We need a tethered firefighting spray drone: it carries its own fire hose up and shoots water forward into a burning facade or tank. The buyer is an integrator who equips plant fire brigades, each with its own pump, power trailer and van. They'll take 60 a year. They want to change the nozzle to suit the site, and to swap a dead motor driver there without soldering.

It works at 60 m for as long as the fire lasts. The hose is 40 mm fire hose rated at 20 bar, with Storz 38 couplings, and 60 m of it weighs 92 kg full. We want at least 180 litres a minute with 10 bar at the nozzle, switched from the ground, and the jet has to start clear of the rotor discs. Turning the drone mustn't wind up the hose. The trailer gives 800 V DC at up to 60 A through a 13 mm cable, which weighs 13 kg for 60 m. If that power dies, the drone needs two minutes to come down by itself, hose and all. One stopped motor mustn't drop it either. With the drone on the ground, one button has to cut everything that drives the rotors.

It starts from a 4 by 4 m pad. Between jobs it packs down by hand, without tools, into a van space 2.6 m long, 1.3 m wide and 1.1 m high, with the nozzle still on. Four people lift it, so 115 kg dry at most. It lives in spray and in air up to 45 °C. The pilot needs a daylight and a thermal picture of the fire, a steady position, and warning of obstacles.

**Design reasoning**

## What hangs on the rotors

Hose and water weigh 92 kg and the cable 13 kg. I budget 88 kg for the dry aircraft, but the pieces add up to about 101 kg. I therefore size for 206 kg: 206 × 9.81 = 2020 N.

The jet adds a push. A 10 mm bore at 10 bar gives 2 × 1 MPa × 78.5 mm² = 157 N, and 314 N at 20 bar. At full height the aircraft leans atan(157/2020) = 4.4° against it.

## Getting 2020 N of lift onto a 4 m pad

| Choice | At the brief's limits | Result |
|---|---|---|
| Eight 1574 mm rotors on eight arms | over 5.5 m across | too big for the pad |
| Four such rotors | 505 N each; nothing balances a stopped one | rejected |
| Eight rotors in four coaxial pairs | 3.22 m across | chosen |
| Arms taken off for the van | 16 supply contacts to remake at each call | rejected |
| Arms folded sideways | wires stay connected | chosen |
| Nozzle on a powered pivot | another drive and 20 bar joint | rejected |
| Fixed lance, aimed by flying | no moving seal beyond the valve | chosen |

Rotor axes stand 1165 mm from the centre, so neighbouring discs clear each other by 73 mm. The lance runs along that gap, below the rotors. Its nozzle ends 1707 mm ahead of the centre, 96 mm beyond the discs. It points up 2°, which offsets part of the lean.

## Rotors, power and the way down

Each rotor lifts 253 N in hover. I estimate 16.5 N m at about 1960 rpm, against a motor rated at 17 N m and 27 N m for seconds. The peak lifts 1.6 times the hover load, or 808 N an arm. Each motor is a direct-drive outrunner on two 6003 bearings.

Hover takes about 31.5 kW. Two 18 kW converters turn 800 V into 58 V and draw 42 A from the trailer. A 41 Ah battery floats on the same bars. Alone it supplies 610 A, which lasts 41/610 h = 4 minutes.

If one rotor stops, the one that turns the other way on the opposite arm idles to keep the balance, and the other six lift 2020/6 = 337 N each. That takes about 16.5 × 337/253 = 22 N m, more than the motors bear for long.

## An arm that folds and must carry 808 N

The arm is of 60 × 56 mm carbon tube, in two lengths with the joint between. The inner one bends most where it leaves the frame: 808 N × 0.825 m on 153 400 mm⁴ gives about 130 MPa. At the driver's wire ports further out, 808 N × 0.27 m on the 51 000 mm⁴ left there gives about 110 MPa.

The joint takes 808 N × 0.6 m = 485 N m, less the arm's own weight. Two equal halves interleave on a 10 mm pin beside the tube, so the wires pass through the middle. I estimate 360 MPa in the pin at peak, hence tempered 420 stainless steel. A hand lever with a cam slot draws an eccentric catch pin home. A spring clip holds the lever, and a sensor reports the lock. A hook holds the arm folded.

The frame ring is of 40 × 60 × 2 mm box beams. Each carries 808 × 0.882/√2 = 504 N m at a corner, about 90 MPa at its bolt holes.

6061-T6 yields at about 275 MPa and the pin's steel at 600. Notches, fatigue, the glued sleeves and the carbon's lay-up aren't counted yet. They must be worked out before release, for the bearers below too, and an arm proof-loaded.

## Holding the hose

Water pressure and hose push the swivel apart with 2 MPa × 1257 mm² + 900 N = 3.4 kN. A 51108 thrust bearing takes this, and two 6808 bearings guide the spindle. The swivel stands on 120 mm posts, so that the hose tail ends 165 mm above the ground. Without them it would be 45 mm, about the hose's own diameter.

An 8 mm keel spreads the pull over two bearers. The hose hangs behind both, so the rear one takes 900 × 230/160 = 1290 N, or about 100 MPa at its screw holes. The bearers hang in the leg frames, which lead the load up to the ring.

The hose is 150 mm behind the centre and pulls the tail down with 135 N m. Converters, battery, cable and filled lance give back about 60 N m. The rest puts 4 to 5% more lift on the rear rotors.

A motorised ball valve shuts the water. Turning its ball takes about 1608 N × 0.1 × 0.026 m = 4 N m, and the drive gives 15. It closes in 5 s, but the 10 mm nozzle sets the flow until the ball is nearly shut. The surge on top of the pump's 17 bar must be worked out against the hose's 20, and the drive slowed if it is too high.

## Sixty a year: how the main families are made

| Pieces | Material | Process and what it asks |
|---|---|---|
| Corner nodes, motor masts, electronics cases | 6061-T6 | milled; inside corners rounded for the cutter |
| Motor bases and bells, swivel cup and head, ferrules, nozzle | 6061-T6 | turned; close bores in one set-up |
| Hinge halves, latch levers, hub yokes | 7075-T6 | milled |
| Hinge and catch pins | 420 stainless | turned from tempered bar |
| Beams, bearers, braces, feed pipe, lance | 6061-T6 tube | sawn; drilled or welded |
| Leg frames | 6061-T6 tube | bent soft, then aged; one bend radius |
| Leg sockets, tube clamps, heat sinks | 6061-T6 | sawn extrusions |
| Rack, cradle, hood, panels | 5052-H32 | laser cut, folded where needed, powder coated |
| Keel, hub plates, stay hooks | 7075-T6 | laser cut |
| Covers, battery guides, lance saddles | PA12 | powder printed; no tooling |
| Driver tubs | PA6-GF30 V0 | injection moulded, 480 a year; draft and even walls |
| Feet | EPDM | pressed in a mould |
| Wire holders, gaskets, pads, blade washers | EPDM, foam, silicone, acetal | laser cut from sheet |

Carbon tubes and blades, stators and magnet rings, bearings, converters, battery, valve, camera, lidar, radars, radio, stop receiver and satellite antennas are bought.

## Wires through a joint that turns 135°

Each driver has its own 100 A fuse and pair of 10 mm² wires. They cross the joint in a conduit, and two loose turns in the arm tube give the slack for folding. Drivers sit on the arms in the rotor wash, with finned sinks. Keyed plugs draw out through the tube's ports, so a driver comes off without soldering.

A mesh grip on a load cell takes the cable's weight, and a slack loop leads to its plug. The grip hangs on a 6 mm pin, which a spring cotter holds and a hand can draw. The 800 V switchgear has its own sealed box. The tail button opens the tether contactor and trips the battery contactor, with no controller between. A stop receiver, glued to the rear beam under the tail cover, does the same for a hand-held button. That button has a guard, since in flight it would drop the aircraft, and the receiver's contacts stay as they are when the signal is lost.

## Building and servicing it

The rack comes first, on its keel and bearers, then swivel, valve, lance and deck. Legs clamp on, and the frame ring bolts onto them. Covers, arms, drivers and motors follow, then battery, cable and hose. The feed pipe is welded to the swivel head before the head's seal bore is finished, so that welding cannot distort it. Hatches open on the fuses and the flight computer. The nozzle unscrews from an M42 × 2 thread.

## Against the brief

The model that follows lacks the changes asked for below. It can't be released without the new motors, driver fuses, line releases, stop-circuit monitor, grip mount and legs.

- **Flow, 180 l/min:** met by calculation; 211 ideal at 10 bar, about 200 after losses. The pump needs about 17 bar: 10 at the nozzle, 5.9 for height, and friction.
- **Jet clear of the discs:** met, by 96 mm.
- **Hose free to turn:** to be tested; the swivel turns endlessly, but its seal drags under pressure. The power cable has no swivel, so turns one way wrap it round the hose and must be undone.
- **Water switched from the ground:** met; the radio takes the command, and the valve's drive gives 15 N m where the ball needs about 4.
- **Trailer supply, 60 A:** met by calculation, 42 A in hover, or 42 × (220/206)^1.5 = 46 A with the 14 kg that the changes may add.
- **Endless hover at 60 m:** missed by calculation. The rear motors need up to 16.5 × 1.05 = 17.3 N m against a rating of 17, and 17.3 × 220/206 = 18.5 N m with those 14 kg, so all eight must be stronger. Hover then takes 31.5 × (220/206)^1.5 = 34.8 kW of the converters' 36, which must be tested at 45 °C.
- **Two minutes without ground power:** to be tested. A full battery holds enough for 4 minutes. With 14 kg more the current is 610 × (220/206)^1.5 = 673 A, for 41/673 h = 3.7 minutes. It rises as the voltage sags from 52 V, and at 45 V it is 673 × 52/45 = 778 A. The battery's fuse is therefore of 800 A, as one of 630 A could blow on the way down. The contactor and socket are rated at 700 A, 78 A less than that, so they and the cables must be proved at 778 A or replaced.
- **One motor stopped:** missed by calculation; six motors must give 22 N m against a rating of 17, and each draws about 69 × 1.33^1.5 = 106 A through its 100 A fuse, until enough of the hose lies on the ground. With 14 kg more, the stronger motors must hold 22 × 1.05 × 220/206 = 25 N m that long, with larger driver fuses, and the drivers, their wires and their 80 A supply plugs checked for 69 × (1.33 × 1.05 × 220/206)^1.5 = 126 A, and the 100 A phase plugs for the new motors' current; the added weight raises every load above.
- **Stop button:** met by the tail button while the battery contactor's trip coil has its 12 V and the rotors stand. Once they turn it is out of reach, 1611 − 309 = 1302 mm inside the edge of the discs, and the hand-held button cuts the same two contactors from outside them. Without a signal that button is dead, so it is tried before each start, and its reach beside steel tanks and running motors must be tested. A dead 12 V supply or a broken lead to the trip coil would leave the battery on, so a monitor must bar the start; the model has none yet.
- **Pad:** met, 3.32 × 3.22 m with the lance.
- **Van:** size met as drawn, about 2.30 × 1.17 × 0.99 m, and the arms fold by hand; with the longer legs asked for below, the height must be checked again. The size also leaves out the 1.1 m of hose above the Storz coupling, which stays on the swivel: room for its bend must be found, or a coupling put at the tail.
- **Packing without tools:** met. The power cable's grip comes off its pin by hand, where a bolt with a lock nut would need a key and a spanner. The remote release that the cable still needs must open by hand too.
- **115 kg dry:** about 101 kg, to be weighed; 13 kg over my own budget. The changes may add 115 − 101 = 14 kg at most.
- **Nozzle and driver changed on site:** met.
- **Spray and 45 °C:** to be tested, the sealed electronics above all.
- **Pictures, position and obstacle warning:** equipment fitted; to be tested in flight.

Two dangers remain. Neither hose nor cable has a remote release, so a snagged line holds the aircraft. Both need one that can't open by mistake, the hose's only once the pump has stopped and the pressure is off, or its end would whip, the cable's parting its locked plug too once the trailer has cut the 800 V, and the ground below kept clear; the jolt of losing up to 105 kg has to be tested. And on landing the hose must bend within 165 mm, and the cable's grip, which hangs 105 mm lower than the feet, must swing aside, or the aircraft may tip over with its rotors turning. Longer legs and a grip hung higher must give them room, since the van leaves the legs only 1.1 − 0.99 = 0.11 m, and landings on a full hose must be tested.

design.py (build123d, millimetres) builds the pieces and their assembly, and ends with product, the parts list, where each made piece names the folder of its shop programs. Part 1 of 4:

FILE: design.py
"""Tethered firefighting spray drone: a folding coaxial octocopter with a belly rack, a hose swivel and a lance."""

import contextlib
import functools
import math

from build123d import *


# ---------------------------------------------------------------- sizes
# x points forward along the lance, y to the left; heights count from the skids, which hover above the floor.
HOVER = 1300
ARM_Z = 720
ARM_ANGLES = {"front left": 45, "rear left": 135, "rear right": 225, "front right": 315}
ROTOR_ANGLES = {"front left": (95, -25), "rear left": (59, 119), "rear right": (44, 67), "front right": (17, 84)}  # upper, lower
CLEAR = {3: 3.4, 4: 4.5, 5: 5.5, 6: 6.6, 8: 9}  # clearance holes
CORE = {3: 2.5, 4: 3.3, 5: 4.2, 6: 5, 8: 6.8}  # tap drills
PITCH = {3: 0.5, 4: 0.7, 5: 0.8, 6: 1, 8: 1.25}
PILOT = {2.9: 2.3, 4.2: 3.3, 4.8: 3.8}  # pilots of thread-forming screws
LEAD_IN = 0.5
GROMMET_HOLE, GROMMET_BORE, CLINCH_HOLE, RIVET_NUT_HOLE = 34, 28, 5.4, 6
LEAD_D, SEAL_HOLE, SEAL_GRIP = 3.5, 8, 3  # a signal lead, and the wall that its sealing grommet takes
WIRE_D, HV_D, MAIN_D, TETHER_D, PIGTAIL_D = 6, 5, 13, 13, 2  # wires of 10, 6 and 50 mm2, the tether, and a panel socket's own lead
HEAD_HOLE = {5: 9.5, 6: 11}  # lets a screw's head through to the far wall of a box tube


def grid(xs, ys):
    return [(x, y) for x in xs for y in ys]


def both(v):
    return -v, v


def polar(r, degrees):
    return r * math.cos(math.radians(degrees)), r * math.sin(math.radians(degrees))


def point_length(d, angle=118):
    return d / 2 / math.tan(math.radians(angle / 2))


# Frame ring: four box beams on the plugs of four nodes
RING = 200
BEAM_W, BEAM_H, BEAM_WALL, BEAM_L = 40, 60, 2, 290
BEAM_TOP, BEAM_UNDER, BEAM_FACE = ARM_Z + BEAM_H / 2, ARM_Z - BEAM_H / 2, RING + BEAM_W / 2
PLUG_L, PLUG_PLAY, PLUG_BOLTS, PLUG_WINDOW = 55, 0.3, 16, 18
PLUG_AT = 117  # middle of a plug's two bolts, along the beam
BEAM_BOLTS = [s * PLUG_AT + e for s in (-1, 1) for e in both(PLUG_BOLTS)]
PLUG_CORE, PLUG_CORE_Z, PLUG_CORE_L = 22, 13, 60  # two holes along each plug lighten it
BEAM_PLUG_L, BEAM_PLUG_WEB, BEAM_PLUG_FLANGE = 48, 14, 6  # backs a side beam's walls at the rear leg socket
COVER_SCREWS = grid(both(70), both(14))
NODE_R = RING * math.sqrt(2)
NODE_H, NODE_BACK, NODE_FLOOR, NODE_FRONT, NODE_END, NODE_WAY, NODE_DOWEL = 68, -44, -12, 22, 57, 40, 42
TOP_T = 1.5

# Arm: carbon tubes bonded in round sleeves with flats. Two grooved pins in each sleeve clock it while the glue sets, and back the bond
TUBE_D, TUBE_WALL, TUBE_SEAT = 60, 2, 60.2
SLEEVE_D, SLEEVE_FLATS, HINGE_WAY, WAY_CHAMFER, DOWEL_D, DOWEL_L = 70, 68, 46, 2.5, 5, 8
STUB_R, STUB_L, ARM_L = NODE_R + NODE_FLOOR, 274, 524
HINGE_L, HINGE_HEAD, HINGE_H, HINGE_FLOOR, HINGE_DOWEL = 90, 34, 76, 20, 80
HINGE_R = STUB_R + STUB_L + HINGE_FLOOR
FOLD, FOLD_Y, KNUCKLE_R, KNUCKLE_GAP, KNUCKLE_ROOM, WING = 135, 48, 11, 0.1, 16.4, 28
KNUCKLE, KNUCKLE_FLOOR = HINGE_H / 4, 27
STOW = 86  # a stowed hub stands nearly square to its arm
PIN_D, PIN_FLATS, BUSH_D, BUSH_L = 10, 13, 12, 15
CORNER_R = 6.5  # inside corners of milled pieces
LATCH_AT, LUG_H, LUG_OUT = (17, -47), 30, -57
CATCH_D, CATCH_THROW, CAM_DWELL = 9, 0.4, 5  # the catch pin's eccentric waist; degrees of the cam that don't rise
CATCH_WAIST = (CATCH_D - 0.04, -LUG_H / 2 - 5.5, -LUG_H / 2 + 5.5)  # diameter, from, to
LEVER_T, LEVER_L, LEVER_PLAY, LEVER_OPEN, LEVER_HEEL = 10, 165, 0.4, 45, 7
SENSOR_AT, SENSOR_GAP, SENSOR_L, SENSOR_PITCH, SENSOR_WAY = (29, -41), 0.6, 30, 0.5, 102  # the lock sensor, and where its lead enters the arm tube
CLIP_X, CLIP_L, CLIP_T, CLIP_R, CLIP_SCREWS = 66, 24, 0.5, 2, 6
CLIP_SIDE = [(5.15, 0.25), (5.15, 21.2), (3.2, 24.2), (6.2, 28.4)]  # half of the strip's middle line; it presses 0.1 on the lever
STAY_AT, STAY_T, STAY_W, STAY_HEAD, STAY_TAIL = (25.5, 38), 6, 18, 26, 24  # the hook that holds a folded arm
STUD_D, STUD_L, STUD_TAP, STAY_WASHER = 8, 10, 13, 2.5  # it turns on one shoulder screw and catches another
STAY_THROW = Vector(STAY_AT[0], STAY_AT[1] - FOLD_Y).rotate(Axis.Z, FOLD) + Vector(STAY_AT[0], FOLD_Y - STAY_AT[1])  # from screw to screw, folded
STAY_L, STAY_SWING = STAY_THROW.length, 180 - FOLD / 2

# Motor mast and motor
MAST_D, MAST_H, MAST_BORE, MAST_SEAT, MAST_END, MAST_FLOOR, MAST_DOWEL = 106, 104, 100, 102, 118, 56, 92
ROTOR_R = HINGE_R + HINGE_FLOOR + ARM_L + MAST_FLOOR
SPIGOT, LOBE_D, MOTOR_TAP, MAST_WAY_END = 2, 12, 13, 44
MOTOR_SCREWS = [polar(41, 45 + 90 * k) for k in range(4)]
BASE_Z = MAST_H / 2 - SPIGOT
RIM_GAP = 0.3  # the base bears on the mast's screw lobes, and its shoulder stands clear of the rim
BEARING_ID, BEARING_OD, BEARING_W, BEARING_RING = 17, 35, 10, 22.8  # ball bearing 6003
BEARING_Z, BEARING_SEAT, END_FLOAT = (BASE_Z, 91), BEARING_OD - 0.02, 0.1
STEM_D, STEM_TOP, CUP_D, CUP_FLOOR = 43, BEARING_Z[1] + BEARING_W, 95, 55
STATOR_D, STATOR_ID, STATOR_H, STATOR_Z, SLOTS = 155, 100, 18, 76, 36
LEAD_Z, LEAD_HOLE, LEAD_ANGLES = 64, 10, (164, 180, 196)
BASE_WINDOWS = (25, 44, 25)  # inner radius, outer radius, half angle
MAGNET_ID, MAGNET_OD, MAGNET_H, MAGNET_Z, POLES = 156, 168, 22, 74, 42
BELL_D, BELL_Z, BELL_CEILING, BELL_TOP, BOSS_D, HUB_Z, PILOT_D, BELL_END = 172, 70, 103, 107, 74, 122, 36, 124
BELL_WINDOWS = (38, 75, 21)  # a hex key reaches the motor's screws through them
BOSS_CORES, BOSS_CORE_D = [polar(27, 90 * k) for k in range(4)], 14  # lighten the boss
KEY_W, KEY_L, KEY_Z, KEY_SEAT, KEYWAY = 5, 14, 111, 5.5, 10.8  # parallel key DIN 6885 A 5 x 5 x 14
SHAFT_END, SHAFT_THREAD, SHAFT_PITCH, SHAFT_CORE, SHAFT_CORE_L = 146, 16, 1.5, 9, 52
# Turned outlines: (diameter, z)
BASE_OUT = [(MAST_SEAT - 1, BASE_Z), (MAST_SEAT - 0.06, BASE_Z + 0.5), (MAST_SEAT - 0.06, MAST_H / 2 + RIM_GAP), (MAST_D, MAST_H / 2 + RIM_GAP), (MAST_D, STATOR_Z),
            (STATOR_ID - 0.04, STATOR_Z), (STATOR_ID - 0.04, STATOR_Z + STATOR_H - 1), (STATOR_ID - 1, STATOR_Z + STATOR_H), (STEM_D, STATOR_Z + STATOR_H), (STEM_D, STEM_TOP)]
BASE_IN = [(BEARING_OD + 1, BASE_Z), (BEARING_SEAT, BASE_Z + 0.5), (BEARING_SEAT, BASE_Z + BEARING_W), (31, BASE_Z + BEARING_W),
           (31, BEARING_Z[1] - END_FLOAT), (BEARING_SEAT, BEARING_Z[1] - END_FLOAT), (BEARING_SEAT, STEM_TOP - 0.5), (BEARING_OD + 1, STEM_TOP)]
BELL_OUT = [(BELL_D - 1, BELL_Z), (BELL_D, BELL_Z + 0.5), (BELL_D, BELL_TOP - 5), (BELL_D - 10, BELL_TOP), (BOSS_D + 8, BELL_TOP), (BOSS_D, BELL_TOP + 4),
            (BOSS_D, HUB_Z), (PILOT_D - 0.05, HUB_Z), (PILOT_D - 0.05, BELL_END - 0.5), (PILOT_D - 1, BELL_END)]
BELL_IN = [(MAGNET_OD + 1, BELL_Z), (MAGNET_OD + 0.06, BELL_Z + 1), (MAGNET_OD + 0.06, MAGNET_Z + MAGNET_H), (163, MAGNET_Z + MAGNET_H), (163, BELL_CEILING - 3),
           (157, BELL_CEILING), (BEARING_ID + 1, BELL_CEILING), (BEARING_ID, BELL_CEILING + 0.5), (BEARING_ID, BELL_END)]
SHAFT_OUT = [(21, BASE_Z - 4), (22, BASE_Z - 3.5), (22, BASE_Z), (BEARING_ID + 0.01, BASE_Z), (BEARING_ID + 0.01, STEM_TOP), (BEARING_ID - 0.03, STEM_TOP + 0.5),
             (BEARING_ID - 0.03, HUB_Z - 2.5), (SHAFT_THREAD, HUB_Z - 2), (SHAFT_THREAD, SHAFT_END - 1), (SHAFT_THREAD - 2, SHAFT_END)]
SHAFT_RELIEF = (13.7, HUB_Z - 2, HUB_Z + 1)  # diameter, from, to
SPACER_L = BEARING_Z[1] - BEARING_Z[0] - BEARING_W
SHIM_T = BELL_CEILING - STEM_TOP
SPACER_OUT, SPACER_IN = [(21, 0), (21, SPACER_L)], [(17.2, 0), (17.2, SPACER_L)]

# Propeller
PIVOT_R, PIVOT_D, PIVOT_SHOULDER, HUB_W, YOKE_T, CLAMP_T, POST_D = 56, 10, 25, 50, 7, 6, 10
ROOT_W, ROOT_T, ROOT_L, WASHER_T, WASHER_D = 48, 10, 60, 1.2, 44
POSTS = grid(both(PIVOT_R - ROOT_W / 2 - POST_D / 2), both(15))  # they stop each blade at 90 degrees
POST_H = ROOT_T + 2 * WASHER_T
BLADE_Z = HUB_Z + YOKE_T + POST_H / 2
BLADE_L, CONING, BLADE_EDGE = 787 - PIVOT_R, 45, 1.0
# station, chord, thickness, pitch angle, leading edge ahead of the pivot
BLADE_ROWS = [(40, 44, 8, 0, 22), (70, 48, 9.5, 4, 22), (130, 74, 11, 15, 26), (200, 88, 11, 17, 29), (300, 82, 9.5, 13.5, 27),
              (450, 66, 7.2, 10, 22), (600, 50, 5, 7.5, 16), (690, 38, 3.6, 6.5, 10), (BLADE_L, 22, 2.4, 6, 0)]

# Motor driver, clamped on the arm tube
DRIVER_R, DRIVER_L, DRIVER_W, DRIVER_TOP, TUB_WALL = 965, 150, 68, 48, 2.5
TUB_BOLTS, TUB_EAR, TUB_GAP, TUB_FLOOR, TUB_FLARE, DRAFT = grid(both(58), both(42)), 4.5, 0.5, 22, 0.8, 1
EAR_W, EAR_GUSSET = 20, 7.8  # a socket spanner fits between the gussets
SINK_SCREWS = grid(both(67), both(26))
DRIVER_PORT, PORT_L, PORT_W = 45, 54, 32  # ports for the wires in the tube; the tub's collars stand in them
HOLDER_R, HOLDER_T, WIRE_LANE, BUS_LANE = {"stub": 335, "arm": 860, "phase": 1064}, 4, 7, 19
CONDUIT_D, CONDUIT_R, BUNDLE = 25, (325, 715), 3.3  # a corrugated conduit leads the wires through the folding joint; their lanes in it
POWER_PLUG_H, POWER_PLUG_L, POWER_PLUG_GRIP = 12, 40, 0.4  # a mated pair of bullet plugs, and how much its holder's window is smaller
PAD_T, PAD_GAP, PAD_RING, BOARD_RIBS = 1.25, 1, 6, grid(both(22), both(31.2))
SINK_T, FIN_H, FIN_T, FIN_PITCH, FINS = 4, 10, 1.6, 6.4, 7
BOARD_T, DRIVER_BOARD = 1.6, (144, 62)
SUPPLY_PADS, DRIVER_PLUG = grid([-56], both(WIRE_LANE)), (-66, 0)
PHASE_PADS = [(56, -10), (56, 0), (56, 10)]

# Legs: one bent tube a side, in a plane that leans inward. Corners are (x, distance up that plane)
LEG_D, LEG_WALL, LEG_BEND, LEG_LEAN, LEG_H, LEG_RISE, LEG_DROP = 25, 3, 50, 14, 663, 91, 35
LEG_PATH = [(28, LEG_H), (-72, LEG_H), (-455, 0), (-215, 0), (-135, LEG_RISE), (135, LEG_RISE), (215, 0), (355, 0), (225, LEG_H), (88, LEG_H)]
SKID_Y = RING + LEG_H * math.sin(math.radians(LEG_LEAN))
SKID_Z = BEAM_UNDER - LEG_DROP - LEG_H * math.cos(math.radians(LEG_LEAN))
SOCKET_L, SOCKET_W, SOCKET_H, SOCKET_SLIT, SOCKET_TAP, SOCKET_PINCH = 50, 34, 62, 2, 15.5, grid(both(13), [-55])
CLAMP_L, CLAMP_W, CLAMP_H, CLAMP_GAP, CLAMP_BOLT = 30, 56, 16, 0.5, 19
FOOT_D, FOOT_LIP, FOOT_ARC = 38, 8, 90
BRACE, BRACE_WALL, BRACE_V, BRACE_HOLES = 20, 1.5, 425, 239
BEARER, BEARER_WALL, BEARER_X = 30, 3, 80
RISE_Y = SKID_Y - LEG_RISE * math.sin(math.radians(LEG_LEAN))
RISE_Z = SKID_Z + LEG_RISE * math.cos(math.radians(LEG_LEAN))
BEARER_L, BRACE_L = round(2 * RISE_Y + CLAMP_W), 2 * BRACE_HOLES + 24
RADAR_UP, CAMERA_V, CAMERA_FACE, CAMERA_SCREWS, CAMERA_AXIS = 40, 127, 34, 32, 46

# Belly rack
SHEET_T, SHEET_R, PANEL_T, FLANGE, NOTCH = 2, 2, 1.2, 22, 8
RACK_BACK, RACK_FRONT, RACK_Y, DECK_Z = -285, 310, 229, 390
TRAY_Z = RISE_Z + CLAMP_H + BEARER
RACK_H, RACK_X, RACK_L = DECK_Z - TRAY_Z, (RACK_BACK + RACK_FRONT) / 2, RACK_FRONT - RACK_BACK
PANEL_INSET, SIDE_SCREWS, END_SCREWS = 13, [RACK_X + k * 260 for k in (-1, 0, 1)], (*both(190), *both(45))
SIDE_SLOTS, SLOT_W, SLOT_H, SLOT_Z = (140, 210, 280), 28, 150, 105
KEEL_T, KEEL_W, KEEL_BACK, KEEL_FRONT = 8, 96, -198, 100
KEEL_Z = TRAY_Z + SHEET_T + KEEL_T
KEEL_BOLTS, TRAY_BOLTS = grid(both(BEARER_X), both(32)), grid([-BEARER_X], both(195))
ANCHOR_X, ANCHOR_STUD, ANCHOR_EYE, EARTH_AT = 44, 20, 46, (5, 30)
GRIP_GAP, GRIP_STRAP, GRIP_TOP, GRIP_L = 15, 2, 64, 150  # the tether's mesh grip hangs on two straps; from the eye down
GRIP_PIN_L, GRIP_CLIP_D, GRIP_CLIP_Z = 24, 1.6, -GRIP_GAP - 2 * GRIP_STRAP - 1  # its pin, and the spring cotter across the pin's end
CONVERTER_AT, CONVERTER_SIZE, FAN_SCREWS = (152, 140), (285, 150, 200), grid(both(52.5), both(52.5))  # 120 mm fan, holes 105
CONVERTER_BOLTS = grid((BEARER_X - CONVERTER_AT[0], 110), both(55))
HV_BOX_X, HV_BOX, HV_FLOOR, HV_BOSS = 206, (184, 110, 99), 10, 12  # the sealed box for all that switches 800 V
HV_X, HV_SCREWS = {"Tether fuse": 183, "Contactor": 228, "Precharge resistor": 272}, 38
INLET_X, INLET_D, INLET_SCREWS, TETHER_OUTLET = 143, 32, 26, (0, -50, -57)
HV_Z, HV_MOUNTS, HV_LID_SCREWS = TRAY_Z + SHEET_T + HV_FLOOR, grid(both(80), both(25)), grid(both(HV_BOX[0] / 2 - 7), both(HV_BOX[1] / 2 - 7))
HV_WAYS, HV_EARTH_WAY, HV_LEAD_WAY = grid(both(34), (224, 236)), (14, 172), (32, 192)  # y and z in its rear wall
RADIO_AT, RADIO_SIZE, RADIO_SCREWS, RADIO_STUBS = (-232, -140), (70, 120, 28), grid(both(27), both(52)), grid([0], both(35))
AIR_INLETS = [((-150, -140), (70, 120)), *(((-25, y), (56, 110)) for y in both(140))]
POWER_CASE_AT, FLIGHT_CASE_AT = (-190, 140), (-95, 0)
HOOD_BACK, HOOD_FRONT, HOOD_Y, HOOD_H, HOOD_T = -60, 190, 188, 115, 1.2
HOOD_SCREWS = grid((-30, 160), both(HOOD_Y + 13))
HOOD_HATCH_X, HOOD_HATCH, HATCH_LAP = 17, (134, 200), (7, 14)  # over the bars and fuses
SOCKET_X, SOCKET_SIZE, SOCKET_SCREWS = 112, (44, 130, 22), 56  # the battery's socket
BATTERY_WAYS = grid([SOCKET_X], both(24))
HOOD_WAYS = [*grid([118], both(118)), *grid([-25], both(135)), *BATTERY_WAYS]
DECK_WAYS = [*grid([150], both(140)), (-10, 160), (-100, 100)]
BAR_X, BAR_L, BAR_W, BAR_T, BAR_FEET, BAR_LIFT = {"plus": 8, "minus": 42}, 264, 24, 5, 120, 25
FUSE_Y, FUSE_PITCH, FUSE_T, BATTERY_FUSE_AT = (18, 42, 66, 90), 51, 2, (72, -50)  # MEGA fuses: one for each driver, on either side
BAR_TAPS = [0, *(s * y for y in FUSE_Y for s in (-1, 1))]
SWITCHGEAR_AT, SWITCHGEAR_SCREWS = {"Battery contactor": (128, -80, 90), "Bus precharge": (172, 78, 0), "Auxiliary fuse": (135, 70, 0)}, 38  # x, y, turn
STUD_PITCH = 28  # of the contactors

# Water way: swivel (z from its cup's top), feed pipe, valve, lance
SWIVEL_X, SWIVEL_D, SWIVEL_BOLTS, HOSE_WAY = -150, 102, [polar(43, 45 + 90 * k) for k in range(4)], 64
SWIVEL_POST_D, SWIVEL_POST_L, SWIVEL_POST_TAP, CUP_FLANGE, HEAD_FLANGE = 14, 120, 18, 8, 10  # it stands high, so that the hose can bend above the ground
SWIVEL_Z = KEEL_Z + SWIVEL_POST_L + CUP_FLANGE
RACE_ID, RACE_OD, RACE_W, RACE_RING, RACE_Z = 40, 52, 7, 43.6, (-32, -1)  # two ball bearings 6808 guide the spindle; their outer rings float
THRUST_OD, THRUST_H, THRUST_WASHER, THRUST_Z = 60, 13, 4, -20  # thrust bearing 51108 takes the hose's weight and the water's push
RACE_SEAT, RACE_TOPS = RACE_OD + 0.03, [z + RACE_W + 0.2 for z in RACE_Z]
PIPE_D, FEED_WALL, LANCE_WALL, PIPE_SEAT = 40, 3, 1.5, 40.2
LANCE_Z, LANCE_TILT, FEED_START, FEED_END, VALVE_L, LANCE_L = 334, 2, 14, 147, 100, 1475
HOSE_D, HOSE_BORE, HOSE_TOP, SLEEVE_L, COUPLING_Z, COUPLING_L = 44.6, 39.8, -72, 44, -960, 42  # Storz 38 coupling
HOSE_CRIMP = 1  # off the diameter: each sleeve squeezes the hose's wall by a fifth
CUP_OUT = [(66, -33), (68, -32), (68, -CUP_FLANGE), (SWIVEL_D, -CUP_FLANGE), (SWIVEL_D, 0)]
CUP_IN = [(RACE_OD + 1, -33), (RACE_SEAT, -32.5), (RACE_SEAT, RACE_TOPS[0]), (49, RACE_TOPS[0]), (49, -24), (44, -24), (44, THRUST_Z), (THRUST_OD + 0.1, THRUST_Z),
          (THRUST_OD + 0.1, THRUST_Z + THRUST_WASHER), (62, THRUST_Z + THRUST_WASHER + 1), (62, -0.5), (63, 0)]
HEAD_D, HEAD_WAY, HEAD_TOP, FEED_WAY = 54, 34, 76, 32
HEAD_OUT = [(61, -2), (61.95, -1.5), (61.95, 0), (SWIVEL_D, 0), (SWIVEL_D, HEAD_FLANGE), (HEAD_D + 8, HEAD_FLANGE), (HEAD_D, HEAD_FLANGE + 4), (HEAD_D, HEAD_TOP - 2), (HEAD_D - 4, HEAD_TOP)]
HEAD_IN = [(RACE_OD + 1, -2), (RACE_SEAT, -1.5), (RACE_SEAT, RACE_TOPS[1]), (48.6, RACE_TOPS[1]), (48.6, 8), (42, 8), (40, 10), (40, 26), (HEAD_WAY, 28), (HEAD_WAY, 69), (0, 69), (0, HEAD_TOP)]
TAIL_Z, TAIL_THREAD, TAIL_SEAL, TAIL_FLATS, TAIL_FLATS_L, TAIL_END = -42, 36, 37.4, 46, 16, -126  # the hose tail screws on: M36 x 2 with an O-ring at the shoulder
COLLAR_Z, TOMMY_D, TOMMY_DEPTH, TOMMY_Z = THRUST_Z + THRUST_H, 5, 3, -37.5
SPINDLE_OUT = [(TAIL_THREAD - 3, TAIL_Z - 20), (TAIL_THREAD, TAIL_Z - 18.5), (TAIL_THREAD, TAIL_Z), (RACE_ID - 0.2, TAIL_Z), (RACE_ID - 0.2, RACE_Z[0] - 2), (RACE_ID + 0.01, RACE_Z[0] - 1),
               (RACE_ID + 0.01, COLLAR_Z), (54, COLLAR_Z), (54, -3), (43.4, -3), (43.4, RACE_Z[1]), (RACE_ID + 0.01, RACE_Z[1]), (RACE_ID + 0.01, RACE_Z[1] + RACE_W), (39.92, RACE_Z[1] + RACE_W + 0.5),
               (39.92, 22), (38, 24)]
SPINDLE_IN = [(26, TAIL_Z - 20), (26, 24)]
SEAL_GROOVE, SPINDLE_RELIEF = (35.2, 15, 19), (32.5, TAIL_Z - 4, TAIL_Z)
TAIL_RELIEF, BARBS = (TAIL_THREAD + 0.5, TAIL_Z - 25, TAIL_Z - 21), [(38, TAIL_END + z, TAIL_END + z + 4) for z in (13, 25, 37)]
TAIL_OUT = [(37, TAIL_END), (HOSE_BORE, TAIL_END + 5), (HOSE_BORE, HOSE_TOP), (50, HOSE_TOP), (50, TAIL_Z - 0.5), (49, TAIL_Z)]  # tail for 40 mm fire hose
TAIL_IN = [(30, TAIL_END), (30, TAIL_RELIEF[1]), TAIL_RELIEF[:2], TAIL_RELIEF[::2], (TAIL_THREAD, TAIL_RELIEF[2]), (TAIL_THREAD, TAIL_Z - 5.2), (TAIL_SEAL, TAIL_Z - 4.5), (TAIL_SEAL, TAIL_Z - 0.5), (TAIL_SEAL + 0.6, TAIL_Z)]
PORT_D, PORT_PITCH, PORT_SEAL, FERRULE_BACK, FERRULE_FLATS = 42, 2, 43.4, 20, 46  # M42 x 2 port with an O-ring at the shoulder
FERRULE_OUT = [(46, -32), (46, -14), (50, -12), (50, 0), (PORT_D, 0), (PORT_D, 16.5), (PORT_D - 3, 18)]
FERRULE_IN = [(PIPE_SEAT, -32), (PIPE_SEAT, -FERRULE_BACK), (32, -FERRULE_BACK), (32, 18)]
FERRULE_RELIEF = (38.5, 0, 4)
NOZZLE_L, JET_D, VANE_D, VANE_Z = 76, 10, 36, (18, 44)  # the jet pushes back with 160 N at its working 10 bar, and with 314 N at 20
THROAT_D, THROAT_Z, THROAT_ANGLE = 16, 62, 60
NOZZLE_RELIEF = (PORT_D + 0.5, 19, 23)
NOZZLE_OUT = [(51, 0), (52, 0.5), (52, 62), (46, NOZZLE_L - 1), (44, NOZZLE_L)]
NOZZLE_IN = [(PORT_SEAL + 1, 0), (PORT_SEAL, 0.8), (PORT_SEAL, 4.5), (PORT_D, 5.2), (PORT_D, NOZZLE_RELIEF[1]), NOZZLE_RELIEF[:2], NOZZLE_RELIEF[::2],
             (VANE_D, NOZZLE_RELIEF[2]), (VANE_D, VANE_Z[1]), (33, VANE_Z[1]), (THROAT_D, THROAT_Z),
             (JET_D, THROAT_Z + point_length(THROAT_D - JET_D, THROAT_ANGLE)), (JET_D, NOZZLE_L)]
SADDLE_X, SADDLE_L, SADDLE_BOLT = (168, 286), 22, 27

# Battery bay and electronics cases
CRADLE_X, CRADLE_Y, CRADLE_Z = 176, 144, 597
FLOOR_Z = CRADLE_Z + SHEET_T
CRADLE_WAYS, NOSE_WAY_Z = [*grid(both(118), both(118)), *BATTERY_WAYS, (-65, 100)], 645
BATTERY_X, BATTERY_SIZE, BATTERY_RIB, BATTERY_LUG = 62, (160, 190, 268), (20, 4), 135
RIB_X = BATTERY_X - 20  # ribs and lugs stand off centre, so that the battery goes in one way only
GUIDE_SCREWS, GUIDE_FLARE = grid(both(19), [13]), 2
FUNNEL_H, FUNNEL_FLARE, FUNNEL_WALL, FUNNEL_SCREWS = 12, 5, 2.5, grid((BATTERY_X - 62, BATTERY_X + 62), both(106))
LUG_Z, LUG_T = BEAM_TOP + TOP_T + FUNNEL_H, 8
ANTENNA_AT = grid([-132], both(154))
TOP_HATCH = (112, 166)  # the flight computer comes out through it
CASE_SIZE, CASE_WALL, CASE_FLOOR, CASE_BOSS, DAMPER_H = (100, 150, 26), 3, 2.5, 9, 10
LID_T, LID_Z, LID_POST, GASKET_T = SEAL_GRIP, 28, 6, 3  # the lid stops on four posts, with its gasket squeezed by a third
CASE_POSTS, CASE_BOARD, BOARD_SCREWS = grid(both(44), both(69)), (84, 118), grid(both(36), both(54))
BOARD_TAP, LID_TAP, DAMPER_TAP = 5.5, 7, 8
PLUGS, PLUG_PITCH, PLUG_TOP, CASE_VENT = grid(both(30), range(-45, 46, 18)), 1, 10, (0, 0)  # M8 x 1 panel sockets in the lid, over those of the board

# Covers: sections (distance from the beam's face, half width, bottom, top, corner radius), heights from the arm plane
COVER_WALL, WELL_D = 2, 9
FAIRING_ROWS = [(0, 142, -84, 33, 24), (17, 136, -77, 28, 26), (32, 112, -56, 10, 22)]
TAIL_ROWS = [(0, 142, -120, 33, 34), (38, 131, -109, 28, 38), (68, 96, -76, 6, 30)]
NOSE_ROWS = [(0, 140, -128, 56, 36), (55, 136, -131, 61, 44), (115, 112, -118, 46, 48), (160, 66, -88, 8, 34)]
STOP_Z = -35
RECEIVER_Y, RECEIVER_SIZE = 38, (44, 40, 20)  # the stop receiver, on the rear beam
LIDAR_X, STALK_Z, STALK_H, STALK_FOOT, STALK_SCREWS, LIDAR_D, LIDAR_SCREWS = 70, 66, 122, (70, 136), grid(both(20), both(58)), 104, grid(both(44), [0])
RADAR_X, RADAR_Z, RADAR_SCREWS = 92, -136, grid([0], both(60))

LOW = (Align.CENTER, Align.CENTER, Align.MIN)
HIGH = (Align.CENTER, Align.CENTER, Align.MAX)


# ---------------------------------------------------------------- features used by many pieces
def level(z):
    return Plane.XY.offset(z)


def facing(origin, normal, x_dir=None):
    return Plane(origin=origin, z_dir=normal, x_dir=x_dir)


def half_section(outer, inner=None):
    """What a turned piece is revolved from; outlines are (diameter, z)."""
    inner = inner or [(0, outer[0][1]), (0, outer[-1][1])]
    with BuildSketch(Plane.XZ) as section:
        Polygon(*[(d / 2, z) for d, z in [*outer, *reversed(inner)]], align=None)
    return section.sketch


def groove(d, z0, z1):
    revolve(half_section([(d + 12, z0), (d + 12, z1)], [(d, z0), (d, z1)]), Axis.Z, mode=Mode.SUBTRACT)


def holes(face, points, d, depth):
    """Plain holes that go into a face."""
    with Locations(face), Locations(*points):
        Cylinder(d / 2, depth, align=HIGH, mode=Mode.SUBTRACT)


def tapped(face, points, size, depth):
    """Blind tapped holes: the drill goes three pitches deeper than the thread."""
    holes(face, points, size, depth)
    holes(face, points, CORE[size], depth + 3 * PITCH[size])


def bosses(face, points, d, height):
    with Locations(face), Locations(*points):
        Cylinder(d / 2, height, align=LOW)


def lead_in(face, points, d, size=LEAD_IN):
    with Locations(face), Locations(*points):
        Cone(d / 2, d / 2 + size, size, align=HIGH, mode=Mode.SUBTRACT)


def drilled(face, points, d, depth, angle=118):
    """Blind holes that end in the drill's point."""
    holes(face, points, d, depth)
    with Locations(face.offset(-depth)), Locations(*points):
        Cone(0, d / 2, point_length(d, angle), align=HIGH, mode=Mode.SUBTRACT)


def cut_outs(z, openings, radius):
    """Rounded openings (middle, size) through a sheet that lies on z = 0."""
    with BuildSketch() as shapes:
        for at, size in openings:
            with Locations(at):
                RectangleRounded(*size, radius)
    extrude(shapes.sketch, z, mode=Mode.SUBTRACT)


def hatch_screws(x, opening):
    return grid((x + e for e in both(opening[0] / 2 - 12)), both((opening[1] + HATCH_LAP[1]) / 2))


def corners(sketch, *points):
    """The sketch's vertices nearest to these points."""
    return [min(sketch.vertices(), key=lambda v: math.dist((v.X, v.Y), p)) for p in points]


def windows(z, inner, outer, half_angle, count, radius, first=0):
    """A ring of sector windows with round corners."""
    with BuildSketch() as one:
        Circle(outer)
        Circle(inner, mode=Mode.SUBTRACT)
        Polygon((0, 0), polar(2 * outer, -half_angle), polar(2 * outer, half_angle), align=None, mode=Mode.INTERSECT)
        fillet(one.vertices(), radius)
    with BuildSketch(level(z)) as ring:
        with PolarLocations(0, count, first):
            add(one.sketch)
    return ring.sketch


def sleeve_section(x):
    with BuildSketch(Plane.YZ.offset(x)) as section:
        Circle(SLEEVE_D / 2)
        Rectangle(SLEEVE_FLATS, SLEEVE_FLATS, mode=Mode.INTERSECT)
    return section.sketch


def strip(plane, points, thickness, radius):
    """The section of a bent sheet along its middle line."""
    with BuildSketch(plane) as section:
        with BuildLine():
            FilletPolyline(*points, radius=radius + thickness / 2)
        trace(line_width=thickness)
    return section.sketch


def channel(half):
    """The middle line of a sheet with a flange up each side."""
    inner, low = half - SHEET_T / 2, SHEET_T / 2
    return [(-inner, FLANGE), (-inner, low), (inner, low), (inner, FLANGE)]


def tube_along(path, d, wall):
    with BuildPart() as tube:
        with BuildSketch(facing(path @ 0, path % 0)):
            Circle(d / 2)
            Circle(d / 2 - wall, mode=Mode.SUBTRACT)
        sweep(path=path)
    return tube.part


def box_tube(w, h, wall, length):
    with BuildPart() as tube:
        with BuildSketch(Plane.YZ):
            RectangleRounded(w, h, wall)
            Rectangle(w - 2 * wall, h - 2 * wall, mode=Mode.SUBTRACT)
        extrude(amount=length / 2, both=True)
    return tube.part


def turned(outer, inner=None, grooves=()):
    with BuildPart() as piece:
        revolve(half_section(outer, inner), Axis.Z)
        for cut in grooves:
            groove(*cut)
    return piece.part


def ring(bore, d, height, z=0):
    return turned([(d, z), (d, z + height)], [(bore, z), (bore, z + height)])


# ---------------------------------------------------------------- frame
def make_frame_beam():
    with BuildPart() as beam:
        add(box_tube(BEAM_W, BEAM_H, BEAM_WALL, BEAM_L))
        holes(level(BEAM_H / 2), grid([*BEAM_BOLTS, *both(PLUG_BOLTS)], [0]), CLEAR[6], BEAM_H)
        holes(Plane.XZ.offset(BEAM_W / 2), COVER_SCREWS, RIVET_NUT_HOLE, BEAM_WALL + 1)
    return beam.part


def on_plug(along, side, across=0):
    """A point of a node's plug, by its distance from where the beams cross; across counts outward."""
    return (across - along) / math.sqrt(2), side * (along + across) / math.sqrt(2)


PLUG_START = RING - BEAM_L / 2
PLUG_W, PLUG_H = BEAM_W - 2 * BEAM_WALL - PLUG_PLAY, BEAM_H - 2 * BEAM_WALL - PLUG_PLAY
NODE_BOLTS = [on_plug(RING - PLUG_AT + e, side) for side in (-1, 1) for e in both(PLUG_BOLTS)]
NODE_WINDOWS = [on_plug(RING - PLUG_AT, side) for side in (-1, 1)]
PLUG_TIPS = [facing(on_plug(PLUG_START + PLUG_L, side), on_plug(1, side), (0, 0, 1)) for side in (-1, 1)]


def make_beam_plug():
    with BuildPart() as plug:
        with BuildSketch(Plane.YZ) as section:
            Rectangle(PLUG_W, PLUG_H)
            chamfer(section.vertices(), 1)
            with Locations(*grid(both(PLUG_W / 2 + BEAM_PLUG_WEB / 2), [0])):
                RectangleRounded(PLUG_W, PLUG_H - 2 * BEAM_PLUG_FLANGE, CORNER_R, mode=Mode.SUBTRACT)
        extrude(amount=BEAM_PLUG_L / 2, both=True)
        holes(level(PLUG_H / 2), grid(both(PLUG_BOLTS), [0]), CLEAR[6], PLUG_H)
    return plug.part


def node_outline(reach, nose=0):
    """The V of a node seen from above, its legs cut off at reach, with a lead-in of nose."""
    w, neck = PLUG_W / 2, SLEEVE_D / 2
    crotch, waist = (NODE_BACK, -NODE_BACK - w * math.sqrt(2)), (w * math.sqrt(2) - neck, neck)
    tip = [on_plug(reach - nose, 1, w), on_plug(reach, 1, w - nose), on_plug(reach, 1, nose - w), on_plug(reach - nose, 1, -w)]
    half = [(NODE_FRONT, neck), waist, *(tip if nose else tip[1:3]), crotch]
    with BuildSketch() as outline:
        Polygon(*half, *[(x, -y) for x, y in reversed(half)], align=None)
        fillet(corners(outline, *[(x, s * y) for x, y in (crotch, waist) for s in (-1, 1)]), 8.5)
    return outline.sketch


def make_corner_node():
    with BuildPart() as node:
        extrude(node_outline(PLUG_START), NODE_H / 2, both=True)
        extrude(node_outline(PLUG_START + PLUG_L, nose=1), PLUG_H / 2, both=True)
        extrude(sleeve_section(NODE_FRONT), NODE_END - NODE_FRONT)
        mouth = Plane.YZ.offset(NODE_END)
        holes(mouth, [(0, 0)], TUBE_SEAT, NODE_END - NODE_FLOOR)
        lead_in(mouth, [(0, 0)], TUBE_SEAT)
        holes(mouth, [(0, 0)], NODE_WAY, NODE_END - NODE_BACK + 8)
        top = level(NODE_H / 2)
        holes(top, NODE_BOLTS, CLEAR[6], NODE_H)
        holes(top, NODE_WINDOWS, PLUG_WINDOW, NODE_H)
        holes(top, [(NODE_DOWEL, 0)], DOWEL_D, NODE_H)
        for tip in PLUG_TIPS:
            drilled(tip, grid(both(PLUG_CORE_Z), [0]), PLUG_CORE, PLUG_CORE_L)
    return node.part


def battery_opening(z, flare=0):
    """Room for the battery and its two ribs."""
    with BuildSketch(level(z)) as opening:
        with Locations((BATTERY_X, 0)):
            RectangleRounded(BATTERY_SIZE[0] + 2 + 2 * flare, BATTERY_SIZE[1] + 2 + 2 * flare, 13 + flare)
    with BuildSketch(level(z)) as notches:
        with Locations((RIB_X, 0)):
            RectangleRounded(BATTERY_RIB[0] + 4 + 2 * flare, BATTERY_SIZE[1] + 2 * BATTERY_RIB[1] + 3 + 2 * flare, 1.5 + flare)
    return opening.sketch, notches.sketch


TOP_HATCH_SCREWS, HOOD_HATCH_SCREWS = hatch_screws(FLIGHT_CASE_AT[0], TOP_HATCH), hatch_screws(HOOD_HATCH_X, HOOD_HATCH)


def make_top_plate():
    """Closes the ring from above."""
    arm, side = BEAM_L / 2 - 2, BEAM_FACE - 2
    quarter = [(side, arm), (168, arm), (arm, 168), (arm, side)]
    with BuildPart() as plate:
        with BuildSketch() as outline:
            Polygon(*[Vector(p).rotate(Axis.Z, 90 * k) for k in range(4) for p in quarter], align=None)
            fillet(outline.vertices(), 4)
        extrude(amount=TOP_T)
        for opening in battery_opening(0):
            extrude(opening, TOP_T, mode=Mode.SUBTRACT)
        cut_outs(TOP_T, [(FLIGHT_CASE_AT, TOP_HATCH)], 8)
        top = level(TOP_T)
        holes(top, grid([*BEAM_BOLTS, *both(PLUG_BOLTS)], both(RING)) + grid(both(RING), BEAM_BOLTS) + grid([RIB_X], both(BATTERY_LUG)), CLEAR[6], TOP_T)
        holes(top, TOP_HATCH_SCREWS, CLINCH_HOLE, TOP_T)
        holes(top, FUNNEL_SCREWS, CLEAR[3], TOP_T)
        holes(top, ANTENNA_AT, 12.5, TOP_T)
    return plate.part


def hatch(opening, thickness):
    return flat_plate([size + 2 * lap for size, lap in zip(opening, HATCH_LAP)], 8, thickness, (hatch_screws(0, opening), CLEAR[4]))


def make_top_hatch():
    with BuildPart() as cover:
        add(hatch(TOP_HATCH, TOP_T))
        with BuildSketch():
            with GridLocations(22, 0, 4, 1):
                SlotOverall(150, 5, rotation=90)  # vents
        extrude(amount=TOP_T, mode=Mode.SUBTRACT)
    return cover.part


def make_battery_funnel():
    """Stands on the top plate, leads the battery in, and is the seat of its lugs."""
    with BuildPart() as funnel:
        for mouth in battery_opening(0, FUNNEL_FLARE + FUNNEL_WALL):
            extrude(mouth, FUNNEL_H)
        add(block((30, 2 * BATTERY_LUG + 20, FUNNEL_H), 8, at=(RIB_X, 0)))
        bosses(Plane.XY, FUNNEL_SCREWS, 9, FUNNEL_H)
        for throat, mouth in zip(battery_opening(0), battery_opening(FUNNEL_H, FUNNEL_FLARE)):
            loft([throat, mouth], mode=Mode.SUBTRACT)
        holes(level(FUNNEL_H), grid([RIB_X], both(BATTERY_LUG)), CLEAR[6], FUNNEL_H)
        holes(level(10), FUNNEL_SCREWS, PILOT[2.9], 10)
    return funnel.part


def make_cradle():
    """Hangs between the cross beams and carries the battery and the flight computer."""
    t, top = SHEET_T, BEAM_UNDER - CRADLE_Z
    half = [(CRADLE_X - t / 2, t / 2), (CRADLE_X - t / 2, top - t / 2), (BEAM_FACE - 3, top - t / 2)]
    with BuildPart() as cradle:
        extrude(strip(Plane.XZ, [*[(-x, z) for x, z in reversed(half)], *half], t, SHEET_R), CRADLE_Y, both=True)
        extrude(strip(Plane.YZ, channel(CRADLE_Y + NOTCH), t, SHEET_R), CRADLE_X - NOTCH, both=True)
        holes(level(top), grid(both(RING), BEAM_BOLTS), CLEAR[6], t)
        floor = level(t)
        holes(floor, CRADLE_WAYS, GROMMET_HOLE, t)
        holes(floor, [(FLIGHT_CASE_AT[0] + x, y) for x, y in CASE_POSTS] + grid([SOCKET_X], both(SOCKET_SCREWS)), CLEAR[4], t)
        holes(floor, [(RIB_X + x, s * (BATTERY_SIZE[1] / 2 + y)) for x, y in GUIDE_SCREWS for s in (-1, 1)], CLEAR[4], t)
        for s in (-1, 1):
            holes(facing((s * CRADLE_X, 0, NOSE_WAY_Z - CRADLE_Z), (s, 0, 0)), [(0, 0)], GROMMET_HOLE, t)
    return cradle.part


def make_battery_guide():
    """Its face is 0.4 off the battery's side (y = 0). Face and slot flare at the top, and its head takes the battery's thumb screw."""
    height, reach, slot = BEAM_TOP - FLOOR_Z, BATTERY_LUG - BATTERY_SIZE[1] / 2, (BATTERY_RIB[0] + 0.8, 2 * BATTERY_RIB[1] + 1)
    with BuildPart() as guide:
        add(block((52, 24, height), 4, at=(0, 12.4)))
        add(block((24, reach, 18), 8, height - 18, (0, reach / 2 + 10)))
        with Locations((0, 0, height / 2)):
            Box(*slot, height, mode=Mode.SUBTRACT)
            with Locations((0, 18, 0)):
                Box(44, 20, height - 40, mode=Mode.SUBTRACT)
        for size in (slot, (60, 0.8)):
            for z, flare in ((height - 15, 0), (height, GUIDE_FLARE)):
                with BuildSketch(level(z)):
                    Rectangle(size[0] + 2 * flare, size[1] + 2 * flare)
            loft(mode=Mode.SUBTRACT)
        holes(level(height), [(0, reach)], 7, 14)  # heat-set insert M6
        holes(facing((0, 0, 0), (0, 0, -1), (-1, 0, 0)), GUIDE_SCREWS, PILOT[4.2], 14)
    return guide.part


# ---------------------------------------------------------------- covers
def lofted(rows, wall=0):
    """A cover's outer body or, with wall, the room inside it."""
    with BuildPart() as body:
        for k, (x, half, bottom, top, radius) in enumerate(rows):
            last = k == len(rows) - 1
            inset = wall * (1.2 if last else 1.1 if k else 1)
            with BuildSketch(Plane.YZ.offset(x - wall * last)):
                with Locations((0, (bottom + top) / 2)):
                    RectangleRounded(2 * (half - inset), top - bottom - 2 * inset, radius - inset)
        loft()
    return body.part


def shell(outer, room):
    """Hollows a cover and gives it four screw wells that bear on its beam."""
    seat = Plane.YZ
    with BuildPart() as hollow:
        add(room)
        holes(seat.offset(200), COVER_SCREWS, WELL_D + 4, 200)
    with BuildPart() as cover:
        add(outer)
        add(hollow.part, mode=Mode.SUBTRACT)
        holes(seat.offset(200), COVER_SCREWS, WELL_D, 197)
        holes(seat.offset(3), COVER_SCREWS, CLEAR[4], 3)
        holes(seat.offset(0.6), COVER_SCREWS, RIVET_NUT_HOLE + 1.6, 0.6)
    return cover.part


def vent_slots(x, centres, length, tilt=0):
    with BuildSketch(Plane.YZ.offset(x)) as slots:
        with Locations(*centres):
            SlotOverall(length, 5, rotation=tilt)
    return slots.sketch


def make_side_fairing():
    with BuildPart() as fairing:
        add(shell(lofted(FAIRING_ROWS), lofted(FAIRING_ROWS, COVER_WALL)))
        extrude(vent_slots(FAIRING_ROWS[-1][0] - 5, grid([0], (-10, -23, -36)), 96), 6, mode=Mode.SUBTRACT)
    return fairing.part


def make_tail_cover():
    end = TAIL_ROWS[-1][0]
    with BuildPart() as tail:
        add(shell(lofted(TAIL_ROWS), lofted(TAIL_ROWS, COVER_WALL)))
        extrude(vent_slots(end - 5, grid(both(50), (-35, -47, -59)), 48), 6, mode=Mode.SUBTRACT)
        holes(Plane.YZ.offset(end), [(0, STOP_Z)], 22.3, 5)  # stop button, 22 mm panel hole
    return tail.part


def make_nose_cover():
    w = COVER_WALL
    pads = [(LIDAR_X, STALK_Z, STALK_FOOT, STALK_SCREWS, 1), (RADAR_X, RADAR_Z, (54, 140), RADAR_SCREWS, -1)]
    with BuildPart() as outer:
        add(lofted(NOSE_ROWS))
        for x, z, size, screws, up in pads:
            with BuildSketch(facing((x, 0, z), (0, 0, up), (1, 0, 0))):
                RectangleRounded(*size, 14)
            extrude(amount=-36)
    with BuildPart() as room:
        add(lofted(NOSE_ROWS, w))
        Box(2 * w, 400, 400, mode=Mode.SUBTRACT)  # back wall
        for x, z, size, screws, up in pads:
            face = facing((x, 0, z), (0, 0, up), (1, 0, 0))
            with BuildSketch(face.offset(-3)):
                RectangleRounded(size[0] - 2 * w, size[1] - 2 * w, 14 - w)
            extrude(amount=-40)
            holes(face, screws, 12, 15)
    with BuildPart() as nose:
        add(shell(outer.part, room.part))
        for x, z, size, screws, up in pads:
            face = facing((x, 0, z), (0, 0, up), (1, 0, 0))
            holes(face, screws, PILOT[4.2], 13)
            holes(face, [(0, 0)], 20, 5)
        with BuildSketch(Plane.YZ):
            with Locations((0, NOSE_WAY_Z - ARM_Z)):
                RectangleRounded(150, 60, 15)
        extrude(amount=w + 1, mode=Mode.SUBTRACT)
        extrude(vent_slots(NOSE_ROWS[-1][0] - 5, grid([0], (-28, -40, -52)), 80), 6, mode=Mode.SUBTRACT)
    return nose.part


def make_lidar_stalk():
    rows = [(5, 66, 92, 24), (50, 60, 72, 26), (STALK_H - 5, 62, 68, 28)]  # height, length, width, corner radius
    with BuildPart() as stalk:
        with BuildSketch():
            RectangleRounded(*STALK_FOOT, 14)
        extrude(amount=5)
        bosses(level(STALK_H - 5), [(0, 0)], LIDAR_D, 5)
        for wall, mode in ((0, Mode.ADD), (COVER_WALL, Mode.SUBTRACT)):
            for z, length, width, radius in rows:
                with BuildSketch(level(z)):
                    RectangleRounded(length - 2 * wall, width - 2 * wall, radius - wall)
            loft(mode=mode)
        holes(level(STALK_H), [(0, 0)], 30, STALK_H)
        holes(level(STALK_H), LIDAR_SCREWS, CLEAR[4], 5)
        holes(level(5), STALK_SCREWS, CLEAR[4], 5)
    return stalk.part


# ---------------------------------------------------------------- arm
def make_hinge_half():
    """Both halves of the folding joint are this piece, turned over. The joint face is x = 0."""
    side, pin = SLEEVE_D / 2, Vector(0, FOLD_Y)
    wing = pin + Vector(polar(WING, 90 - FOLD / 2))  # the wings meet when the arm is folded
    with BuildPart() as half:
        with BuildSketch() as plan:
            Polygon((0, -side), (HINGE_HEAD, -side), (HINGE_HEAD, FOLD_Y), wing, pin, align=None)
            with Locations(pin):
                Circle(KNUCKLE_R)
            fillet(corners(plan, (0, FOLD_Y - KNUCKLE_R), (KNUCKLE_R, FOLD_Y + 4)), CORNER_R)
        extrude(amount=HINGE_H / 2, both=True)
        for z0, z1 in ((KNUCKLE, HINGE_H), (-KNUCKLE - KNUCKLE_GAP, KNUCKLE_GAP / 2)):  # room for the other half's knuckles
            with BuildSketch(Plane.YZ.offset(KNUCKLE_ROOM)):
                with Locations((KNUCKLE_FLOOR, z0)):
                    RectangleRounded(50, z1 - z0, 4.5, align=(Align.MIN, Align.MIN))
            extrude(amount=-40, mode=Mode.SUBTRACT)
        with BuildSketch():
            Polygon((0, -side), (0, -47), (10, LUG_OUT), (HINGE_HEAD - 10, LUG_OUT), (HINGE_HEAD, -47), (HINGE_HEAD, -side), align=None)
        extrude(amount=LUG_H / 2, both=True)
        with Locations((0, -side, 0)):
            Box(100, 30, LEVER_T + LEVER_PLAY, align=(Align.CENTER, Align.MAX, Align.CENTER), mode=Mode.SUBTRACT)
        extrude(sleeve_section(HINGE_HEAD), HINGE_L - HINGE_HEAD)
        mouth, top = Plane.YZ.offset(HINGE_L), level(HINGE_H / 2)
        holes(mouth, [(0, 0)], TUBE_SEAT, HINGE_L - HINGE_FLOOR)
        lead_in(mouth, [(0, 0)], TUBE_SEAT)
        holes(mouth, [(0, 0)], HINGE_WAY, HINGE_L)
        lead_in(facing((0, 0, 0), (-1, 0, 0)), [(0, 0)], HINGE_WAY, WAY_CHAMFER)
        holes(top, [(0, FOLD_Y)], BUSH_D, HINGE_H)
        holes(top, [LATCH_AT], PIN_D, HINGE_H)
        holes(Plane.XY, [SENSOR_AT], 5, LUG_H / 2)
        holes(top, [(HINGE_DOWEL, 0)], DOWEL_D, HINGE_H)
        for up in (1, -1):
            tapped(facing((*STAY_AT, up * HINGE_H / 2), (0, 0, up)), [(0, 0)], 6, STUD_TAP)
        holes(Plane.XZ.offset(SLEEVE_FLATS / 2), grid([CLIP_X + e for e in both(CLIP_SCREWS)], [0]), 3, 6)
    return half.part


def pin_outline(shank, tail):
    """A headed pin with an M8 end, and the relief of that thread."""
    outline = [(6.4, -shank - tail), (8, 0.8 - shank - tail), (8, -shank), (PIN_D - 0.8, -shank), (PIN_D - 0.03, 0.6 - shank), (PIN_D - 0.03, 0), (17, 0), (17, 4.5), (16, 5)]
    return outline, (6.2, -shank - 2.5, -shank)


PIN_L = HINGE_H + 0.2
PIN_OUT, PIN_RELIEF = pin_outline(PIN_L, 16)
CATCH_OUT, CATCH_RELIEF = pin_outline(LUG_H - 2.5, 14)


def headed_pin(outline, relief):
    with BuildPart() as pin:
        add(turned(outline, grooves=[relief]))
        with Locations(*[(0, y, 1) for y in both(PIN_FLATS / 2 + 5)]):
            Box(20, 10, 5, align=LOW, mode=Mode.SUBTRACT)
    return pin.part


def make_hinge_pin():
    return headed_pin(PIN_OUT, PIN_RELIEF)


def make_catch_pin():
    """Its waist is eccentric: turning the pin takes up the joint's play and wear, and its nut keeps the setting."""
    d, z0, z1 = CATCH_WAIST
    with BuildPart() as pin:
        add(headed_pin(CATCH_OUT, CATCH_RELIEF))
        with Locations((0, -CATCH_THROW, 0)):
            add(ring(d, 2 * d, z1 - z0, z0), mode=Mode.SUBTRACT)
    return pin.part

def make_latch_lever():
    """Turns on a screw in the fixed half. Its cam slot draws the catch pin home and ends in a dwell, so that the pull cannot turn it."""
    catch, r = 2 * LATCH_AT[0], CATCH_D / 2
    heel = (-LATCH_AT[1] - SLEEVE_D / 2 - LEVER_HEEL) / math.sin(math.radians(LEVER_OPEN))  # meets the hinge when fully open
    with BuildPart() as lever:
        with BuildSketch() as plan:
            Polygon((-heel, LEVER_HEEL), (-heel, -LEVER_HEEL), (catch - 8, -18), (catch + 12, -18), (66, -7), (118, -7), (LEVER_L, -15), (LEVER_L, -5),
                    (118, 7), (62, 7), (56, 9), (0, 9), align=None)
            with Locations((-heel, 0)):
                Circle(LEVER_HEEL)
            fillet(corners(plan, (66, -7), (catch - 8, -18), (catch + 12, -18), (118, -7), (118, 7), (62, 7)), 12)
            fillet(corners(plan, (LEVER_L, -15), (LEVER_L, -5)), 3)
            with BuildSketch(mode=Mode.SUBTRACT):
                with BuildLine():
                    inner, outer = (catch - r, -CATCH_THROW), (catch + r, -CATCH_THROW)
                    RadiusArc(outer, polar(catch + r, CAM_DWELL), -catch - r)
                    RadiusArc(polar(catch + r, CAM_DWELL), polar(catch + r + 1, 20), -catch - r)  # the ramp rises at 6 degrees
                    Line(polar(catch + r + 1, 20), polar(catch - r - 1, 25))
                    RadiusArc(polar(catch - r - 1, 25), inner, catch - r - 1)
                    RadiusArc(inner, outer, -r)
                make_face()
        extrude(amount=LEVER_T / 2, both=True)
        holes(level(LEVER_T / 2), [(0, 0)], PIN_D, LEVER_T)
    return lever.part


def make_latch_clip():
    """The second catch: it snaps over the lever's handle."""
    with BuildPart() as clip:
        extrude(strip(Plane.YZ, [*[(-y, z) for y, z in reversed(CLIP_SIDE)], *CLIP_SIDE], CLIP_T, CLIP_R), CLIP_L / 2, both=True)
        holes(level(CLIP_T), grid(both(CLIP_SCREWS), [0]), 3.2, CLIP_T)
    return clip.part


def make_stay_hook():
    """Its throat is round about its pivot, so that the arm's pull cannot turn it. Parked, its tail lies against the hinge pin's head."""
    edge, throat = FOLD_Y - PIN_FLATS / 2 - STAY_AT[1], STUD_D + 0.2
    end = Vector(STAY_L, 0).rotate(Axis.Z, math.degrees(-0.1 / STAY_L))
    with BuildPart() as hook:
        with BuildSketch() as plan:
            with Locations((STAY_L / 2, 0)):
                SlotCenterToCenter(STAY_L, STAY_W)
            with Locations((STAY_L, 0)):
                Circle(STAY_HEAD / 2)
            with Locations((-STAY_TAIL / 2, 5 - edge)):
                RectangleRounded(STAY_TAIL, 10, 2)
            SlotArc(CenterArc((0, 0), STAY_L, end.get_signed_angle(Vector(1, 0)), -40), throat, mode=Mode.SUBTRACT)
            fillet(corners(plan, (STAY_L + throat / 2, -STAY_HEAD / 2), (STAY_L - throat, -STAY_HEAD / 2)), 1.5)
        extrude(amount=STAY_T)
        holes(level(STAY_T), [(0, 0)], STUD_D, STAY_T)
    return hook.part


def make_motor_mast():
    """Carries two motors back to back, and their leads inside."""
    top = level(MAST_H / 2)
    with BuildPart() as mast:
        with BuildSketch() as plan:
            Circle(MAST_D / 2)
            Polygon((-MAST_D / 2, -SLEEVE_D / 2), polar(MAST_D / 2, -122), polar(MAST_D / 2, 122), (-MAST_D / 2, SLEEVE_D / 2), align=None)
        extrude(amount=MAST_H / 2, both=True)
        extrude(sleeve_section(-MAST_END), MAST_END - MAST_D / 2)
        with BuildSketch() as room:
            Circle(MAST_BORE / 2)
            with PolarLocations(math.hypot(*MOTOR_SCREWS[0]) + 10, 4, 45):
                SlotCenterToCenter(20, LOBE_D, mode=Mode.SUBTRACT)
            fillet(corners(room, *[polar(MAST_BORE / 2, 45 + 90 * k + e) for k in range(4) for e in both(7)]), CORNER_R)
        extrude(amount=MAST_H / 2, both=True, mode=Mode.SUBTRACT)
        for face in (top, facing((0, 0, -MAST_H / 2), (0, 0, -1), (1, 0, 0))):
            holes(face, [(0, 0)], MAST_SEAT, SPIGOT)
            tapped(face.offset(-SPIGOT), MOTOR_SCREWS, 5, MOTOR_TAP)
        mouth = facing((-MAST_END, 0, 0), (-1, 0, 0))
        holes(mouth, [(0, 0)], TUBE_SEAT, MAST_END - MAST_FLOOR)
        lead_in(mouth, [(0, 0)], TUBE_SEAT)
        holes(mouth, [(0, 0)], NODE_WAY, MAST_END - MAST_WAY_END)
        holes(top, [(-MAST_DOWEL, 0)], DOWEL_D, MAST_H)
    return mast.part


def carbon_tube(length, dowels, ports=()):
    """Bought cut and drilled; the pins' holes are reamed in one line."""
    with BuildPart() as tube:
        with BuildSketch(Plane.YZ):
            Circle(TUBE_D / 2)
            Circle(TUBE_D / 2 - TUBE_WALL, mode=Mode.SUBTRACT)
        extrude(amount=length)
        holes(level(TUBE_D / 2), grid(dowels, [0]), DOWEL_D, TUBE_D)
        for x in ports:
            with BuildSketch():
                with Locations((x, 0)):
                    RectangleRounded(PORT_L, PORT_W, 10)
            extrude(amount=TUBE_D, both=True, mode=Mode.SUBTRACT)
    return tube.part


def make_stub_tube():
    return carbon_tube(STUB_L, (NODE_DOWEL - NODE_FLOOR, STUB_L + HINGE_FLOOR - HINGE_DOWEL))


def make_arm_tube():
    with BuildPart() as tube:
        add(carbon_tube(ARM_L, (HINGE_DOWEL - HINGE_FLOOR, ARM_L + MAST_FLOOR - MAST_DOWEL), [DRIVER_R - HINGE_R - HINGE_FLOOR + e for e in both(DRIVER_PORT)]))
        holes(Plane.XY, [(SENSOR_WAY - HINGE_FLOOR, 0)], SEAL_HOLE, TUBE_D)
    return tube.part


# ---------------------------------------------------------------- motor driver
def tub_room(z, depth, inset):
    """A drafted pocket inside the tub's walls, from its mouth at z."""
    with BuildPart() as room:
        with BuildSketch(level(z)):
            RectangleRounded(DRIVER_L - 2 * inset, DRIVER_W - 2 * inset, 6 - inset)
        extrude(amount=depth, taper=DRAFT)
    return room.part


def tub_core():
    """The hollow under the tub's floor, in which the arm tube lies."""
    with BuildPart() as core:
        add(tub_room(TUB_GAP, TUB_FLOOR - TUB_WALL - TUB_GAP, TUB_WALL - TUB_FLARE))
        Cylinder(TUBE_D / 2, 2 * DRIVER_L, rotation=(0, 90, 0))
        with Locations((0, 0, TUB_FLOOR - TUB_WALL)), Locations(*SINK_SCREWS):
            Cone(1.8, 1.5, 10, align=LOW)  # cores out the posts
        with Locations((0, 0, TUB_GAP)):
            Box(3 * DRIVER_L, 3 * DRIVER_W, TUBE_D, align=HIGH)
    return core.part


def port_outlines(grow):
    with BuildSketch(level(TUB_FLOOR - TUB_WALL)) as ports:
        with Locations(*grid(both(DRIVER_PORT), [0])):
            RectangleRounded(PORT_L + 2 * grow, PORT_W + 2 * grow, 10 + grow)
    return ports.sketch
